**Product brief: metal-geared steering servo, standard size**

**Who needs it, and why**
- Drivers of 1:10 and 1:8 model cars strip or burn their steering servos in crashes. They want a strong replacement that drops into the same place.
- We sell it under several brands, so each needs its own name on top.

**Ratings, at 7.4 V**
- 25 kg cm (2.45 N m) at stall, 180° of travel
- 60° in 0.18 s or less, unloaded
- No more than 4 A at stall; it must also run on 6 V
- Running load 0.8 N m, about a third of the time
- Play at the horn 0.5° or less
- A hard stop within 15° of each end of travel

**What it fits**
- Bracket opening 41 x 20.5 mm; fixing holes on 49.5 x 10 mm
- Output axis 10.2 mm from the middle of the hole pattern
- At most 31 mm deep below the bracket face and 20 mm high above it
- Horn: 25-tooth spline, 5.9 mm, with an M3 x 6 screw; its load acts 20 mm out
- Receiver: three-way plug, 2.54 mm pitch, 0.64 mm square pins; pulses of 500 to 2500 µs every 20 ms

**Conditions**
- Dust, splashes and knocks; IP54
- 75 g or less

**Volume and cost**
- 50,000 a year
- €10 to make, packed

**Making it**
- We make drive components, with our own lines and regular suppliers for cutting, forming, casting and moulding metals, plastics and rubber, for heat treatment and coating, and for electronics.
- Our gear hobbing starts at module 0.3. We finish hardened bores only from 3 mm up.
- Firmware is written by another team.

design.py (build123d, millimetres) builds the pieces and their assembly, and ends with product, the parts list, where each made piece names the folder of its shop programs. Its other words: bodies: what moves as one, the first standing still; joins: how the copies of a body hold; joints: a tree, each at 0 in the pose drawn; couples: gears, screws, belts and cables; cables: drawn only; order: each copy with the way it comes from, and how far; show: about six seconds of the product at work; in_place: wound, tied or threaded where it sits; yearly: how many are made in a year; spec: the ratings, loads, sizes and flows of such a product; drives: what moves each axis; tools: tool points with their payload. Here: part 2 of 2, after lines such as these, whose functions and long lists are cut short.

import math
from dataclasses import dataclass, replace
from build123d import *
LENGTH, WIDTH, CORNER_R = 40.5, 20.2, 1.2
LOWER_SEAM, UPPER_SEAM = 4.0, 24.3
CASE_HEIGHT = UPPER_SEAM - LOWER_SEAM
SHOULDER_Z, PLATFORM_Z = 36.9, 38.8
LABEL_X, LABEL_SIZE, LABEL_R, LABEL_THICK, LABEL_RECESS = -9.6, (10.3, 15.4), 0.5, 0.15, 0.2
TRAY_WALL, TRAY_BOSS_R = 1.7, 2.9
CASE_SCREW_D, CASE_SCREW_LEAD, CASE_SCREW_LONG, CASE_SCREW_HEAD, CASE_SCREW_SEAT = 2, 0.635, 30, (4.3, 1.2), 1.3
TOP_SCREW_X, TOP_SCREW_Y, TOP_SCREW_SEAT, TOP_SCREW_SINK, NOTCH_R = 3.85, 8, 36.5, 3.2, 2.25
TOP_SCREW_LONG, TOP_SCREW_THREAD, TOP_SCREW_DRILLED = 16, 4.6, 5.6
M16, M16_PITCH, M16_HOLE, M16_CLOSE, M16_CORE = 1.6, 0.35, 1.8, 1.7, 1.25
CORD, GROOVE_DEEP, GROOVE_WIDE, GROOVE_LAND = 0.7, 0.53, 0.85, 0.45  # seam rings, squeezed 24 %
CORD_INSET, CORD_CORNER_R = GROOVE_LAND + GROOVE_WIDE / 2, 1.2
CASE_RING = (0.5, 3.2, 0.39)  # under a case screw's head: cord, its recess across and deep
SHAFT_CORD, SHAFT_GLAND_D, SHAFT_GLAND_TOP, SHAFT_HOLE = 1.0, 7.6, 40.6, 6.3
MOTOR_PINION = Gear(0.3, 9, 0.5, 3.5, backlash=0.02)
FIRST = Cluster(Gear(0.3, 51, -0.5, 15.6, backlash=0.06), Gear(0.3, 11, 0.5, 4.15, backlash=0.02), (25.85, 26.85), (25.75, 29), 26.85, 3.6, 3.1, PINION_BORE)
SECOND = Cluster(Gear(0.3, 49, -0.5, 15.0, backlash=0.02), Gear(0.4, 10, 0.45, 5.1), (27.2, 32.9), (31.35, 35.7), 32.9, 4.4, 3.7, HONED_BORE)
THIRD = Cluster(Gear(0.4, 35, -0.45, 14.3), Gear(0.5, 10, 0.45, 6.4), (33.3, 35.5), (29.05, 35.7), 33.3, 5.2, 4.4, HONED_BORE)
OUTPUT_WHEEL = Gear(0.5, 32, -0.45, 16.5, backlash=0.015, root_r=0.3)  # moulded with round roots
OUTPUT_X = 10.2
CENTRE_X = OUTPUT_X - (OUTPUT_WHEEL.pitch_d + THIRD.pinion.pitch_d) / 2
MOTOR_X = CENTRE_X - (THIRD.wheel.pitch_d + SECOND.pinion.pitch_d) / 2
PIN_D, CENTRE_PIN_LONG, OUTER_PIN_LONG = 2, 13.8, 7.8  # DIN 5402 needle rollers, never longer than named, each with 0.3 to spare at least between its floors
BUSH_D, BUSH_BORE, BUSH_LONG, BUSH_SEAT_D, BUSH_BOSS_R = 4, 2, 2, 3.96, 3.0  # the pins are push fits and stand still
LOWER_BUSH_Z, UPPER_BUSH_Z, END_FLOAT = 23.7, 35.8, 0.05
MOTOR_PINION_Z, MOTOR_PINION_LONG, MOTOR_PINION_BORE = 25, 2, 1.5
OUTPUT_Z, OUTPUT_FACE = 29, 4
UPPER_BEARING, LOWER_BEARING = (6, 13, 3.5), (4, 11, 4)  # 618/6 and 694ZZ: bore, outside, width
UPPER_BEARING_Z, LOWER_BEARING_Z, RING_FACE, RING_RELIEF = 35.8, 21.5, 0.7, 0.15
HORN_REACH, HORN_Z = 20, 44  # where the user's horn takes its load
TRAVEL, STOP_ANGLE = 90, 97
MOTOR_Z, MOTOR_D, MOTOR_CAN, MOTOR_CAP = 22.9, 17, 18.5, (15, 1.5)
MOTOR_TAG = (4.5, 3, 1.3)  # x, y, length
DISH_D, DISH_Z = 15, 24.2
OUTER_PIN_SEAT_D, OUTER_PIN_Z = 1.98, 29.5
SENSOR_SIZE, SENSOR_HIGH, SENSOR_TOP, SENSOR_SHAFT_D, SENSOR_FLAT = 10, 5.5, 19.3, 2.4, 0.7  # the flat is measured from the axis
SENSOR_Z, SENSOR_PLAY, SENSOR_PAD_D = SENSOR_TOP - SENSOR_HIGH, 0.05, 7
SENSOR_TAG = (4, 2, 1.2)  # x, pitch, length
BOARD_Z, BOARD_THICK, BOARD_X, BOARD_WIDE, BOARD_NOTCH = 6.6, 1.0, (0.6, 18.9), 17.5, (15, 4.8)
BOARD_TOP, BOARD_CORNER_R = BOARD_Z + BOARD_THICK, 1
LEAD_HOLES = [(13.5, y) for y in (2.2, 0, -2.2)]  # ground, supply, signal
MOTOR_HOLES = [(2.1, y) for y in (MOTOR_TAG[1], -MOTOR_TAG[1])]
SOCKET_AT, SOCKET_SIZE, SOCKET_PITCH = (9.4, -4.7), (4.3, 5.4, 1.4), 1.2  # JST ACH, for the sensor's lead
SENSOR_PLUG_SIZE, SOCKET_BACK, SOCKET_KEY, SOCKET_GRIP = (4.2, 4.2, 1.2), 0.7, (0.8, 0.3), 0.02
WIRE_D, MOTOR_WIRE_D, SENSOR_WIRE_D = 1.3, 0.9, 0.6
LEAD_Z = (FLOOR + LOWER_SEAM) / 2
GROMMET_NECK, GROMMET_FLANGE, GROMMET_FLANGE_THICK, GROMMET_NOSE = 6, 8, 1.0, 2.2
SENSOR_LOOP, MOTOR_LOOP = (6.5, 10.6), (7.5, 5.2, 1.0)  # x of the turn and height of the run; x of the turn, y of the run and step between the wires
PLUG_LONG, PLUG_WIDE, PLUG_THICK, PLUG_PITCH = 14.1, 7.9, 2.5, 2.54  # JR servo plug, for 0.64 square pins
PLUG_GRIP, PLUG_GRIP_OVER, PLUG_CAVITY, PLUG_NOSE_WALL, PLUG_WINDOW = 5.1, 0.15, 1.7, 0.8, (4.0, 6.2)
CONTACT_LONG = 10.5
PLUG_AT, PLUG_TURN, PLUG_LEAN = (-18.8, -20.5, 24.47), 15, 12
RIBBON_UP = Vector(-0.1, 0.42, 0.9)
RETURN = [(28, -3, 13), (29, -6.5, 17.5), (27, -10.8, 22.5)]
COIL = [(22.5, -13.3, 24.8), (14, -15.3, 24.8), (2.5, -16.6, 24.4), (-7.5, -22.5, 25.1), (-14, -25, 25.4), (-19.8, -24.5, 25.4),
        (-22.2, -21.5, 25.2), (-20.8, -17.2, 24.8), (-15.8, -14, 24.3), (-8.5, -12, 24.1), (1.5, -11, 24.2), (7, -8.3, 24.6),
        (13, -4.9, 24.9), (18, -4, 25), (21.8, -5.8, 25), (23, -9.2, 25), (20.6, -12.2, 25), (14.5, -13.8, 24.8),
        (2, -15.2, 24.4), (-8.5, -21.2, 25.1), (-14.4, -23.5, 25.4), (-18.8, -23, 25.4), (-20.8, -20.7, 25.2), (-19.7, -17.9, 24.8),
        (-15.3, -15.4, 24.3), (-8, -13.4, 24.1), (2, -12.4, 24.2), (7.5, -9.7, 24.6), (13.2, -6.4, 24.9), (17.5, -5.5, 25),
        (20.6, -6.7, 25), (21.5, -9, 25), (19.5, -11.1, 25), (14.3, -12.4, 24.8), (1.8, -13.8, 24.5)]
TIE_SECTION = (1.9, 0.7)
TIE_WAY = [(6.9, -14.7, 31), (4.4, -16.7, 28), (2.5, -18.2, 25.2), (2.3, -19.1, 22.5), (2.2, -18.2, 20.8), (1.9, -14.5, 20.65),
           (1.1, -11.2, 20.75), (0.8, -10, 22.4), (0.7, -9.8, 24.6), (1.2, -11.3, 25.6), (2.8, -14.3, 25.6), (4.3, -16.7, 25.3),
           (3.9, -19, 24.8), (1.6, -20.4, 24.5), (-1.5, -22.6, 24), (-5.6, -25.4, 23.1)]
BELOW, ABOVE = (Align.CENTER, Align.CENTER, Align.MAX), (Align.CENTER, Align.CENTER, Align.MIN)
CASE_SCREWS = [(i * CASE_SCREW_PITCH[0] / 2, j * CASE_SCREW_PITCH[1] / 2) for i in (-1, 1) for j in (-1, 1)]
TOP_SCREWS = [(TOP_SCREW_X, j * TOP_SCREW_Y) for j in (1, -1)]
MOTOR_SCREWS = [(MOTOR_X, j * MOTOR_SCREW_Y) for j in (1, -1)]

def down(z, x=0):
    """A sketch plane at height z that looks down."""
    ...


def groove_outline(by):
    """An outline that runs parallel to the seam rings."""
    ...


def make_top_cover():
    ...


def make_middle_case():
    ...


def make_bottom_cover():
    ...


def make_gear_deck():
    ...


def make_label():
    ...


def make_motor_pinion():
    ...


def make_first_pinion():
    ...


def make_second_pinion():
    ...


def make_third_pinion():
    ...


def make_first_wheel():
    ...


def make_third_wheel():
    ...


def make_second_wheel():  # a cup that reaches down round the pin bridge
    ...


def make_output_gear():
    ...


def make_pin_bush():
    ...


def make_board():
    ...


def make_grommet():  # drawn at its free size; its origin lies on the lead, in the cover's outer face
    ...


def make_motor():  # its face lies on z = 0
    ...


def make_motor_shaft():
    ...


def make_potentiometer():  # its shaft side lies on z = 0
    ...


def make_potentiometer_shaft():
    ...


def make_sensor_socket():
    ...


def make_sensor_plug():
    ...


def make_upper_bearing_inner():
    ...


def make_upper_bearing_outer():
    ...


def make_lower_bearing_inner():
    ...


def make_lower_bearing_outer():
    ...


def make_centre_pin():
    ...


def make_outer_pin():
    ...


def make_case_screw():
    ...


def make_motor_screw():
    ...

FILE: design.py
def make_top_screw():
    with BuildPart() as screw:
        Cylinder(1.5, M16, align=ABOVE)
        fillet(screw.edges().group_by(Axis.Z)[-1], 0.25)
        Cylinder(M16 / 2, TOP_SCREW_LONG, align=BELOW)
        chamfer(screw.edges().group_by(Axis.Z)[0], 0.2)
        with BuildSketch(down(M16)):
            RegularPolygon(0.75, 6, major_radius=False)
        extrude(amount=0.9, mode=Mode.SUBTRACT)
    return screw.part


def make_seam_ring():  # an O-ring, as it lies in its groove
    with BuildPart() as ring:
        with BuildSketch(mode=Mode.PRIVATE) as way:
            RectangleRounded(*groove_outline(CORD_INSET))
        with BuildSketch(Plane.YZ):
            with Locations((WIDTH / 2 - CORD_INSET, 0)):
                Circle(CORD / 2)
        sweep(path=way.sketch.wire())
    return ring.part


def make_screw_ring():
    with BuildPart() as ring:
        Torus((CASE_SCREW_D + CASE_RING[0]) / 2 - 0.02, CASE_RING[0] / 2)
    return ring.part


def make_shaft_ring():
    with BuildPart() as ring:
        Torus((UPPER_BEARING[0] + SHAFT_GLAND_D) / 4, SHAFT_CORD / 2)
    return ring.part


def make_plug_housing():  # its nose lies on x = 0, and the windows look toward -y
    with BuildPart() as plug:
        with BuildSketch(Plane.YZ) as nose:
            Rectangle(PLUG_THICK, PLUG_WIDE)
            chamfer(nose.vertices(), 0.25)
        extrude(amount=PLUG_LONG)
        with BuildSketch(Plane.YZ.offset(PLUG_LONG)) as grip:
            Rectangle(PLUG_THICK + 2 * PLUG_GRIP_OVER, PLUG_WIDE + 2 * PLUG_GRIP_OVER)
            fillet(grip.vertices(), 0.3)
        extrude(amount=-PLUG_GRIP)
        with Locations(*[(0, 0, k * PLUG_PITCH) for k in (-1, 0, 1)]):
            with Locations((PLUG_NOSE_WALL, 0, 0)):
                Box(PLUG_LONG, PLUG_CAVITY, PLUG_CAVITY, align=(Align.MIN, Align.CENTER, Align.CENTER), mode=Mode.SUBTRACT)
            Box(2 * PLUG_NOSE_WALL, 1, 1, mode=Mode.SUBTRACT)  # pin entry
            with Locations((sum(PLUG_WINDOW) / 2, -PLUG_THICK / 2, 0)):
                Box(PLUG_WINDOW[1] - PLUG_WINDOW[0], 1, PLUG_CAVITY, mode=Mode.SUBTRACT)
            with Locations(*[(PLUG_WINDOW[1], -PLUG_THICK / 2, j * (PLUG_CAVITY / 2 - 0.125)) for j in (-1, 1)]):
                Box(PLUG_LONG - PLUG_GRIP - PLUG_WINDOW[1], 1, 0.25, align=(Align.MIN, Align.CENTER, Align.CENTER), mode=Mode.SUBTRACT)  # frees the latch
    return plug.part


def make_plug_contact():  # a stamped box with a spring leaf, a latch and crimp wings, drawn as one bar
    with BuildPart() as contact:
        with BuildSketch(Plane.YZ):
            RectangleRounded(PLUG_CAVITY - 0.04, PLUG_CAVITY - 0.04, 0.3)
        extrude(amount=CONTACT_LONG)
        with BuildSketch(Plane.YZ):
            Rectangle(0.64, 0.64)
        extrude(amount=6, mode=Mode.SUBTRACT)
    return contact.part


def make_twist_tie():  # its origin is the first end
    stations, (wide, thick) = 60, TIE_SECTION
    path = Edge.make_spline([Vector(place) - Vector(TIE_WAY[0]) for place in TIE_WAY])
    across, sections = Vector(1, 0, 0), []
    for k in range(stations + 1):
        along = path.tangent_at(k / stations)
        flat = Vector(1, 0.2, 0) if k < 0.7 * stations else Vector(0.5, -0.6, -0.6)  # round the coil, then the loose end
        across += 0.4 * flat * math.copysign(1, flat.dot(across))
        across = (across - along * across.dot(along)).normalized()
        plane = Plane(path.position_at(k / stations), x_dir=across, z_dir=along)
        rim = [plane.from_local_coords((x * wide / 2, y * thick / 2)) for x, y in ((1, -0.5), (1, 0.5), (0, 1), (-1, 0.5), (-1, -0.5), (0, -1))]
        sections.append(Face(Wire.make_polygon(rim)))
    with BuildPart() as tie:
        loft(sections)
    return tie.part


# ================================================================ assembly
LYING = Location((0, 0, WIDTH / 2), (90, 0, 0))
PLUG = Pos(PLUG_AT) * Rot(0, 0, PLUG_TURN) * Rot(-PLUG_LEAN, 0, 0)
FLIP = Rot(180, 0, 0)
SHAFT_WAY, BASE_WAY, OUTWARD, INWARD = [0, -1, 0], [0, 1, 0], [1, 0, 0], [-1, 0, 0]


def at(x, y, z, turn=0):
    return LYING * Pos(x, y, z) * Rot(0, 0, turn)


def point(x, y, z):
    return [round(v, 3) for v in at(x, y, z).position]


def meshing(gear, angle, mate, bearing):
    """The angle at which a mate, lying toward that bearing, meshes with a gear turned by angle."""
    return (bearing + 180 + 180 / mate.teeth - (angle - bearing) * gear.teeth / mate.teeth) % (360 / mate.teeth)


THIRD_TURN = meshing(OUTPUT_WHEEL, 0, THIRD.pinion, 180)
SECOND_TURN = meshing(THIRD.wheel, THIRD_TURN, SECOND.pinion, 180)
FIRST_TURN = meshing(SECOND.wheel, SECOND_TURN, FIRST.pinion, 0)
MOTOR_TURN = meshing(FIRST.wheel, FIRST_TURN, MOTOR_PINION, 180)
PIN_TOP = UPPER_BUSH_Z + BUSH_LONG - 3 * END_FLOAT

if __name__ == "__main__":
    bush, seam_ring, screw_ring, contact = make_pin_bush(), make_seam_ring(), make_screw_ring(), make_plug_contact()
    case_screw, top_screw, motor_screw = make_case_screw(), make_top_screw(), make_motor_screw()
    assembly = Compound(children=[
        at(0, 0, LOWER_SEAM) * make_middle_case(),  # Middle case-1
        LYING * make_top_cover(),  # Top cover-1
        LYING * make_bottom_cover(),  # Bottom cover-1
        LYING * make_gear_deck(),  # Gear deck-1
        at(LABEL_X, 0, PLATFORM_Z - LABEL_RECESS) * make_label(),  # Label-1
        at(MOTOR_X, 0, MOTOR_Z) * make_motor(),  # Motor-1
        at(MOTOR_X, 0, MOTOR_Z) * make_motor_shaft(),  # Motor shaft-1
        at(MOTOR_X, 0, MOTOR_PINION_Z, MOTOR_TURN) * make_motor_pinion(),  # Motor pinion-1
        at(CENTRE_X, 0, FIRST.wheel_z[0], FIRST_TURN) * make_first_wheel(),  # First wheel-1
        at(CENTRE_X, 0, FIRST.pinion_z[0], FIRST_TURN) * make_first_pinion(),  # First pinion-1
        at(MOTOR_X, 0, SECOND.wheel_z[0], SECOND_TURN) * make_second_wheel(),  # Second wheel-1
        at(MOTOR_X, 0, SECOND.pinion_z[0], SECOND_TURN) * make_second_pinion(),  # Second pinion-1
        at(CENTRE_X, 0, THIRD.wheel_z[0], THIRD_TURN) * make_third_wheel(),  # Third wheel-1
        at(CENTRE_X, 0, THIRD.pinion_z[0], THIRD_TURN) * make_third_pinion(),  # Third pinion-1
        at(OUTPUT_X, 0, OUTPUT_Z) * make_output_gear(),  # Output gear-1
        at(CENTRE_X, 0, PIN_TOP - CENTRE_PIN_LONG) * make_centre_pin(),  # Centre pin-1
        at(MOTOR_X, 0, OUTER_PIN_Z) * make_outer_pin(),  # Outer pin-1
        at(CENTRE_X, 0, LOWER_BUSH_Z + BUSH_LONG) * FLIP * bush,  # Pin bush-1
        *[at(x, 0, UPPER_BUSH_Z) * bush for x in (CENTRE_X, MOTOR_X)],  # Pin bush
        at(OUTPUT_X, 0, LOWER_BEARING_Z) * make_lower_bearing_inner(),  # Lower bearing inner ring-1
        at(OUTPUT_X, 0, LOWER_BEARING_Z) * make_lower_bearing_outer(),  # Lower bearing outer ring-1
        at(OUTPUT_X, 0, UPPER_BEARING_Z) * make_upper_bearing_inner(),  # Upper bearing inner ring-1
        at(OUTPUT_X, 0, UPPER_BEARING_Z) * make_upper_bearing_outer(),  # Upper bearing outer ring-1
        at(OUTPUT_X, 0, SENSOR_TOP) * make_potentiometer(),  # Potentiometer-1
        at(OUTPUT_X, 0, SENSOR_TOP) * make_potentiometer_shaft(),  # Potentiometer shaft-1
        at(0, 0, BOARD_Z) * make_board(),  # Board-1
        at(*SOCKET_AT, BOARD_TOP) * make_sensor_socket(),  # Sensor socket-1
        at(*SOCKET_AT, BOARD_TOP) * make_sensor_plug(),  # Sensor plug-1
        at(LENGTH / 2, 0, LEAD_Z) * make_grommet(),  # Grommet-1
        at(OUTPUT_X, 0, SHAFT_GLAND_TOP - SHAFT_CORD / 2) * make_shaft_ring(),  # Shaft O-ring-1
        *[at(0, 0, z) * seam_ring for z in (LOWER_SEAM - GROOVE_DEEP / 2, UPPER_SEAM + GROOVE_DEEP / 2)],  # Seam O-ring
        *[at(x, y, CASE_SCREW_SEAT + CASE_RING[2] / 2) * screw_ring for x, y in CASE_SCREWS],  # Screw O-ring
        *[at(x, y, CASE_SCREW_SEAT) * FLIP * case_screw for x, y in CASE_SCREWS],  # Case screw
        *[at(x, y, TOP_SCREW_SEAT) * top_screw for x, y in TOP_SCREWS],  # Top screw
        *[at(x, y, DISH_Z) * motor_screw for x, y in MOTOR_SCREWS],  # Motor screw
        PLUG * make_plug_housing(),  # Plug housing-1
        *[PLUG * Pos(PLUG_NOSE_WALL, 0, k * PLUG_PITCH) * contact for k in (1, 0, -1)],  # Plug contact
        Pos(TIE_WAY[0]) * make_twist_tie(),  # Twist tie-1
    ])


def station(place, way):
    return ["case", [round(v, 2) for v in place], [round(v, 3) for v in Vector(way).normalized()]]


def lead_wire(k, finish):
    """Wire k of the ribbon (0 brown, 1 red, 2 orange), from the board through the grommet and the coil to its contact."""
    across, socket = (1 - k) * WIRE_D, PLUG * Pos(0, 0, (1 - k) * PLUG_PITCH)
    through = [station(point(*LEAD_HOLES[k], BOARD_Z), BASE_WAY),
               station(point(LENGTH / 2 - TRAY_WALL - GROMMET_FLANGE_THICK, across, LEAD_Z), OUTWARD),
               station(point(LENGTH / 2 + GROMMET_FLANGE_THICK + GROMMET_NOSE, across, LEAD_Z), OUTWARD)]
    mouth, crimp = [(socket * Pos(x, 0, 0)).position for x in (PLUG_LONG, PLUG_NOSE_WALL + CONTACT_LONG)]
    line = [Vector(p) for p in (point(LENGTH / 2, WIRE_D, LEAD_Z), *RETURN, *COIL)] + [(PLUG * Pos(PLUG_LONG, 0, WIRE_D)).position]
    for before, here, after in zip(line, line[1:], line[2:]):
        way = ((here - before).normalized() * (after - here).length + (after - here).normalized() * (here - before).length).normalized()
        edge_on = (RIBBON_UP - way * RIBBON_UP.dot(way)).normalized()
        through.append(station(here - edge_on * k * WIRE_D, way))
    return {"d": WIRE_D, "finish": finish, "through": through + [station(mouth, crimp - mouth), station(crimp, crimp - mouth)]}


def motor_wire(side, finish):
    """From the tag on one side (1 or -1), round a loop under the board, to the hole on the other."""
    x, y, step = MOTOR_LOOP
    tag_z, (hole_x, hole_y) = MOTOR_Z - MOTOR_CAN - MOTOR_CAP[1] - MOTOR_TAG[2] / 2, MOTOR_HOLES[0]
    z, radius = tag_z + step * (side > 0), (y + hole_y) / 2
    return {"d": MOTOR_WIRE_D, "finish": finish, "through": [
        station(point(MOTOR_X + MOTOR_TAG[0] + 0.15, side * MOTOR_TAG[1], tag_z), OUTWARD), station(point(hole_x, side * y, z), OUTWARD),
        station(point(x, side * y, z), OUTWARD), station(point(x + radius, side * (y - radius), z), [0, 0, -side]),
        station(point(x, -side * hole_y, z), INWARD), station(point(hole_x + BOARD_Z - z, -side * hole_y, z), INWARD),
        station(point(hole_x, -side * hole_y, BOARD_Z), SHAFT_WAY)]}


def sensor_wire(k, finish):
    """From tag k (1 the 3.3 V end, 0 the wiper, -1 ground), round a loop over the board, to the plug."""
    (x, run_z), tag_x, tag_z = SENSOR_LOOP, OUTPUT_X + SENSOR_TAG[0], SENSOR_Z - SENSOR_TAG[2]
    plug_x, plug_y = SOCKET_AT[0] + SOCKET_SIZE[0] / 2 - SOCKET_BACK - SENSOR_PLUG_SIZE[0], SOCKET_AT[1] - k * SOCKET_PITCH
    plug_z = BOARD_TOP + SOCKET_SIZE[2] - SENSOR_PLUG_SIZE[2] / 2
    return {"d": SENSOR_WIRE_D, "finish": finish, "through": [
        station(point(tag_x, k * SENSOR_TAG[1], tag_z), BASE_WAY), station(point(tag_x - tag_z + run_z, k * SENSOR_TAG[1], run_z), INWARD),
        station(point(x, -plug_y, run_z), INWARD), station(point(x + plug_y * 0.85, 0, run_z), [0, 0, -1]),
        station(point(plug_x, plug_y, plug_z), OUTWARD)]}


def hinge(name, x, z, **more):
    return {"name": name, "type": "hinge", "on": "case", "moves": name, "at": point(x, 0, z), "axis": SHAFT_WAY, **more}


def mesh(follower, driver, pinion, wheel, between):
    return {"follows": follower, "drive": driver, "ratio": -wheel.teeth / pinion.teeth, "between": between}


def put(*copies, way=SHAFT_WAY, travel=25):
    return {"put": list(copies), "from": way, "travel": travel}


def numbered(piece, count):
    return [f"{piece}-{k + 1}" for k in range(count)]


MOTOR = "brushed DC can motor 17 x 20, shaft 1.5 knurled to 1.58, 7.4 V, 19100 rpm, 1.95 ohm, stall 13.7 mN m and 3.8 A"
SENSOR = "servo potentiometer 10 mm, 5k linear, 220 degrees, D shaft 2.4"
SERVO_PLUG = "JR-type DC power plug, 3 poles at 2.54 mm with heavy-duty gold crimp contacts for 22 AWG, 30 V 4 A"
UPPER_BALLS, LOWER_BALLS = "ball bearing 618/6 (NMB L-1360), open, greased, 6 x 13 x 3.5", "ball bearing 694ZZ 4 x 11 x 4"
GEAR_STEEL = "case-hardening steel 16MnCr5"

product = {
    "name": "Metal-geared standard servo, 25 kg cm",
    "yearly": 50000,
    "pieces": {
        "Top cover": {"folder": "top_cover", "material": "PA6-GF30", "finish": "#2b2e2e plastic"},
        "Middle case": {"folder": "middle_case", "material": "aluminium 6063-T6", "finish": "#e0261c anodised aluminium",
                        "threads": [{"male": False, "d": M16, "pitch": M16_PITCH, "from": [x, y, CASE_HEIGHT], "to": [x, y, CASE_HEIGHT - TOP_SCREW_THREAD]} for x, y in TOP_SCREWS]},
        "Bottom cover": {"folder": "bottom_cover", "material": "PA6-GF30", "finish": "#2b2e2e plastic"},
        "Gear deck": {"folder": "gear_deck", "material": "PA6-GF30", "finish": "#2b2e2e plastic"},
        "Label": {"folder": "label", "material": "PET", "finish": "#56708f plastic"},
        "Motor pinion": {"folder": "motor_pinion", "material": "brass C360", "finish": "brass"},
        "First wheel": {"folder": "first_wheel", "material": "brass C260", "finish": "brass"},
        "First pinion": {"folder": "first_pinion", "material": GEAR_STEEL, "finish": "blackened steel"},
        "Second wheel": {"folder": "second_wheel", "material": GEAR_STEEL, "finish": "blackened steel"},
        "Second pinion": {"folder": "second_pinion", "material": GEAR_STEEL, "finish": "blackened steel"},
        "Third wheel": {"folder": "third_wheel", "material": GEAR_STEEL, "finish": "blackened steel"},
        "Third pinion": {"folder": "third_pinion", "material": GEAR_STEEL, "finish": "blackened steel"},
        "Output gear": {"folder": "output_gear", "material": GEAR_STEEL, "finish": "nickel"},
        "Pin bush": {"folder": "pin_bush", "material": "brass C360", "finish": "brass"},
        "Board": {"folder": "board", "material": "FR4", "finish": "green plastic"},
        "Grommet": {"folder": "grommet", "material": "rubber NBR", "finish": "black rubber"},
        "Motor": {"bought": MOTOR, "material": "steel", "finish": "zinc steel", "grams": 18,
                  "threads": [{"male": False, "d": M16, "pitch": M16_PITCH, "from": [0, y, 0], "to": [0, y, -2.5]} for _, y in MOTOR_SCREWS]},
        "Motor shaft": {"bought": MOTOR, "material": "steel", "finish": "steel", "grams": 0.3},
        "Potentiometer": {"bought": SENSOR, "material": "PBT-GF30", "finish": "black plastic", "grams": 0.9},
        "Potentiometer shaft": {"bought": SENSOR, "material": "PBT-GF30", "finish": "black plastic", "grams": 0.1},
        "Sensor socket": {"bought": "board socket JST BM03B-ACHSS, 3 poles at 1.2 mm, 50 V 2 A", "material": "PPS-GF40", "finish": "ivory plastic", "grams": 0.04},
        "Sensor plug": {"bought": "keyed plug JST ACHR-03V-S with crimp contacts, 3 poles at 1.2 mm, 50 V 2 A", "material": "PBT-GF30", "finish": "white plastic", "grams": 0.04},
        "Upper bearing inner ring": {"bought": UPPER_BALLS, "material": "bearing steel 100Cr6", "finish": "steel", "grams": 0.5},
        "Upper bearing outer ring": {"bought": UPPER_BALLS, "material": "bearing steel 100Cr6", "finish": "steel", "grams": 1.4},
        "Lower bearing inner ring": {"bought": LOWER_BALLS, "material": "bearing steel 100Cr6", "finish": "steel", "grams": 0.4},
        "Lower bearing outer ring": {"bought": LOWER_BALLS, "material": "bearing steel 100Cr6", "finish": "steel", "grams": 1.35},
        "Centre pin": {"bought": "ground pin 2 x 13.8, hardened (DIN 5402 needle roller G2, gauge 0/-2)", "material": "hardened steel, 60 HRC", "finish": "ground steel", "grams": 0.34},
        "Outer pin": {"bought": "ground pin 2 x 7.8, hardened (DIN 5402 needle roller G2, gauge 0/-2)", "material": "hardened steel, 60 HRC", "finish": "ground steel", "grams": 0.19},
        "Case screw": {"bought": "tapping screw 2 x 30, type B, binding head 4.3 x 1.2, cross recess", "material": "steel", "finish": "blackened steel", "grams": 0.7,
                       "threads": [{"male": True, "d": CASE_SCREW_D, "pitch": -CASE_SCREW_LEAD, "from": [0, 0, 10 - CASE_SCREW_LONG], "to": [0, 0, -CASE_SCREW_LONG]}]},
        # top screws and motor screws go in with thread locker, and a film of sealant closes the top screws' seats
        "Top screw": {"bought": "ISO4762 M1.6x16", "finish": "blackened steel"},
        "Motor screw": {"bought": "ISO7045 M1.6x3"},
        "Shaft O-ring": {"bought": "O-ring 5.8 x 1, NBR", "material": "rubber NBR", "finish": "black rubber", "grams": 0.02},
        "Seam O-ring": {"bought": "O-ring 34 x 0.7, silicone", "material": "silicone", "finish": "orange rubber", "grams": 0.05},
        "Screw O-ring": {"bought": "O-ring 1.9 x 0.5, NBR", "material": "rubber NBR", "finish": "black rubber", "grams": 0.002},
        "Plug housing": {"bought": SERVO_PLUG, "material": "PA6", "finish": "black plastic", "grams": 0.2},
        "Plug contact": {"bought": SERVO_PLUG, "material": "phosphor bronze", "finish": "gold", "grams": 0.08},
        "Twist tie": {"bought": "twist tie 1.9 x 50, PVC on steel wire", "material": "PVC", "finish": "white plastic", "grams": 0.1},
    },
    "bodies": {
        "case": ["Middle case-1"],
        "output": ["Output gear-1", "Potentiometer shaft-1", "Upper bearing inner ring-1", "Lower bearing inner ring-1"],
        "third gear": ["Third wheel-1", "Third pinion-1"],
        "second gear": ["Second wheel-1", "Second pinion-1"],
        "first gear": ["First wheel-1", "First pinion-1"],
        "rotor": ["Motor shaft-1", "Motor pinion-1"],
    },
    "joins": [
        ["Motor pinion-1", "Motor shaft-1", "press"],
        *[[f"{stage} wheel-1", f"{stage} pinion-1", "press"] for stage in ("First", "Second", "Third")],
        ["Upper bearing outer ring-1", "Top cover-1", "press"], ["Lower bearing outer ring-1", "Gear deck-1", "press"],
        ["Outer pin-1", "Gear deck-1", "press"],
        ["Pin bush-1", "Gear deck-1", "press"], ["Pin bush-2", "Top cover-1", "press"], ["Pin bush-3", "Top cover-1", "press"],
        ["Potentiometer-1", "Gear deck-1", "snap"],  # and a dab of adhesive takes up its play between the fences
        ["Plug housing-1", "Middle case-1", "rests"],
        ["Motor-1", "Middle case-1", "glue"],  # heat-conducting silicone fills the gap in the cradle
        ["Board-1", "Bottom cover-1", "press"], ["Sensor socket-1", "Board-1", "solder"], ["Sensor plug-1", "Sensor socket-1", "press"],
        ["Label-1", "Top cover-1", "glue"],
    ],
    "joints": [
        hinge("output", OUTPUT_X, UPPER_BEARING_Z, range=[-TRAVEL, TRAVEL]),
        hinge("third gear", CENTRE_X, THIRD.shoulder_z), hinge("second gear", MOTOR_X, SECOND.shoulder_z),
        hinge("first gear", CENTRE_X, FIRST.shoulder_z), hinge("rotor", MOTOR_X, MOTOR_Z),
    ],
    "couples": [
        mesh("third gear", "output", THIRD.pinion, OUTPUT_WHEEL, ["Third pinion-1", "Output gear-1"]),
        mesh("second gear", "third gear", SECOND.pinion, THIRD.wheel, ["Second pinion-1", "Third wheel-1"]),
        mesh("first gear", "second gear", FIRST.pinion, SECOND.wheel, ["First pinion-1", "Second wheel-1"]),
        mesh("rotor", "first gear", MOTOR_PINION, FIRST.wheel, ["Motor pinion-1", "First wheel-1"]),
    ],
    # All at 7.4 V. Lead, fuse, bridge and shunt add 0.12 ohm, so the stalled motor takes 3.6 A and gives 12.9 mN m.
    # 12.9 mN m x 283 x 0.69 (worn grease) = 2.5 N m; 19100 rpm / 283 = 404 degrees a second. On 6 V: 2.0 N m and 327 degrees a second.
    "drives": [{"joint": "output", "by": ["Motor-1", "Motor shaft-1"], "rated": 0.8, "peak": 2.45, "speed": 404, "brake": False}],
    "tools": [{"on": "Output gear-1", "at": point(OUTPUT_X + HORN_REACH, 0, HORN_Z), "payload_kg": 4}],  # the running load, at the hole of a horn
    # Supply: 7.4 V (6 V at least) from the receiver, on the red and brown 22 AWG wires to J1 and the 5 A fuse F1; 3.6 A at stall.
    # Logic: 3.3 V, 10 mA, from the regulator U2. Command: the orange wire, through R1 to the controller U1.
    # Motor: bridge Q1 to Q4 (5 A, each leg interlocked), two wires from J2; the shunt R2 and the thermistor R3 report to U1.
    # Potentiometer: three wires to the plug in J3, its wiper to U1's converter.
    # There is no holding brake and no stop input: without supply there is no torque.
    # U1 needs firmware (500 to 2500 microseconds for the travel, current held to 3.6 A and cut back to 0.8 A after 2 s of overload,
    # drive off above 70 C), which is not part of this design
    "cables": [
        lead_wire(0, "#5c3a36 plastic"), lead_wire(1, "#e0301e plastic"), lead_wire(2, "#f59a12 plastic"),
        motor_wire(1, "red plastic"), motor_wire(-1, "black plastic"),
        sensor_wire(1, "red plastic"), sensor_wire(0, "white plastic"), sensor_wire(-1, "black plastic"),
    ],
    "order": [
        {"put": ["Middle case-1"]},
        {"group": "motor", "steps": [{"put": ["Motor-1", "Motor shaft-1"]}, put("Motor pinion-1", travel=5)]},
        # Each bearing is pressed into its moulding by its outer ring, and the journals slide in afterwards.
        # The potentiometer comes with its wires and plug, and with its flat set to mid travel.
        {"group": "deck", "steps": [
            {"put": ["Gear deck-1"]}, put("Pin bush-1", "Outer pin-1", travel=12), put("Lower bearing inner ring-1", "Lower bearing outer ring-1", travel=12),
            put("Potentiometer-1", "Potentiometer shaft-1", way=BASE_WAY), put("@motor", way=BASE_WAY), put(*numbered("Motor screw", 2), travel=15)]},
        put("@deck", travel=30),
        put("Seam O-ring-2", travel=15),  # stretched 3 % round the deck, where it stays while the cover comes down
        {"group": "first gear", "steps": [{"put": ["First wheel-1"]}, put("First pinion-1", travel=5)]},
        {"put": ["@first gear"], "path": [[0, -1.25, 0], [0, 0, 20]]},  # in under the bridge, then down into mesh
        put("Centre pin-1"),
        put("Output gear-1"),
        {"group": "second gear", "steps": [{"put": ["Second wheel-1"]}, put("Second pinion-1", travel=5)]},
        put("@second gear"),
        {"group": "third gear", "steps": [{"put": ["Third pinion-1"]}, put("Third wheel-1", travel=5)]},
        put("@third gear"),
        {"group": "top", "steps": [
            {"put": ["Top cover-1"]}, put("Pin bush-2", "Pin bush-3", "Shaft O-ring-1", way=BASE_WAY, travel=20),
            put("Upper bearing inner ring-1", "Upper bearing outer ring-1", way=BASE_WAY, travel=20)]},
        put("@top"), put(*numbered("Top screw", 2)),  # teeth, pins and shaft ring are greased by now
        # The grommet comes bonded on the lead, whose three ends rise through the seam ring and are soldered once the board is on its pegs.
        # The board comes programmed, with the two motor wires.
        {"group": "board", "steps": [{"put": ["Board-1"]}, put("Sensor socket-1", travel=5)]},
        {"group": "bottom", "steps": [
            {"put": ["Bottom cover-1"]}, put("Grommet-1", travel=8), put("Seam O-ring-1", travel=8), put("@board", travel=8),
            put("Sensor plug-1", travel=5)]},  # the cover now lies beside the case, and the motor's wires are soldered to its tags in the open
        put("@bottom", way=BASE_WAY, travel=12),
        put(*numbered("Screw O-ring", 4), way=BASE_WAY), put(*numbered("Case screw", 4), way=BASE_WAY, travel=35),
        put("Label-1"),
        put("Plug housing-1", *numbered("Plug contact", 3), way=[0, 0, 1]),
        {"put": ["Twist tie-1"], "in_place": "tied"},
    ],
    "show": [
        {"move": {"output": TRAVEL}, "seconds": 1.2}, {"move": {"output": -TRAVEL}, "seconds": 2},
        {"move": {"output": 30}, "seconds": 1.2}, {"move": {"output": -30}, "seconds": 0.8}, {"move": {"output": 0}, "seconds": 0.8},
    ],
    "spec": {
        "grams": 62,
        "volts": 7.4, "watts": 27,
        "loads": [{"joint": "output", "newton_metres": 2.45},
                  {"on": "Output gear-1", "newtons": 123, "way": [0, 0, -1], "at": point(OUTPUT_X, 0, HORN_Z)}],  # the horn's force at stall
    },
}
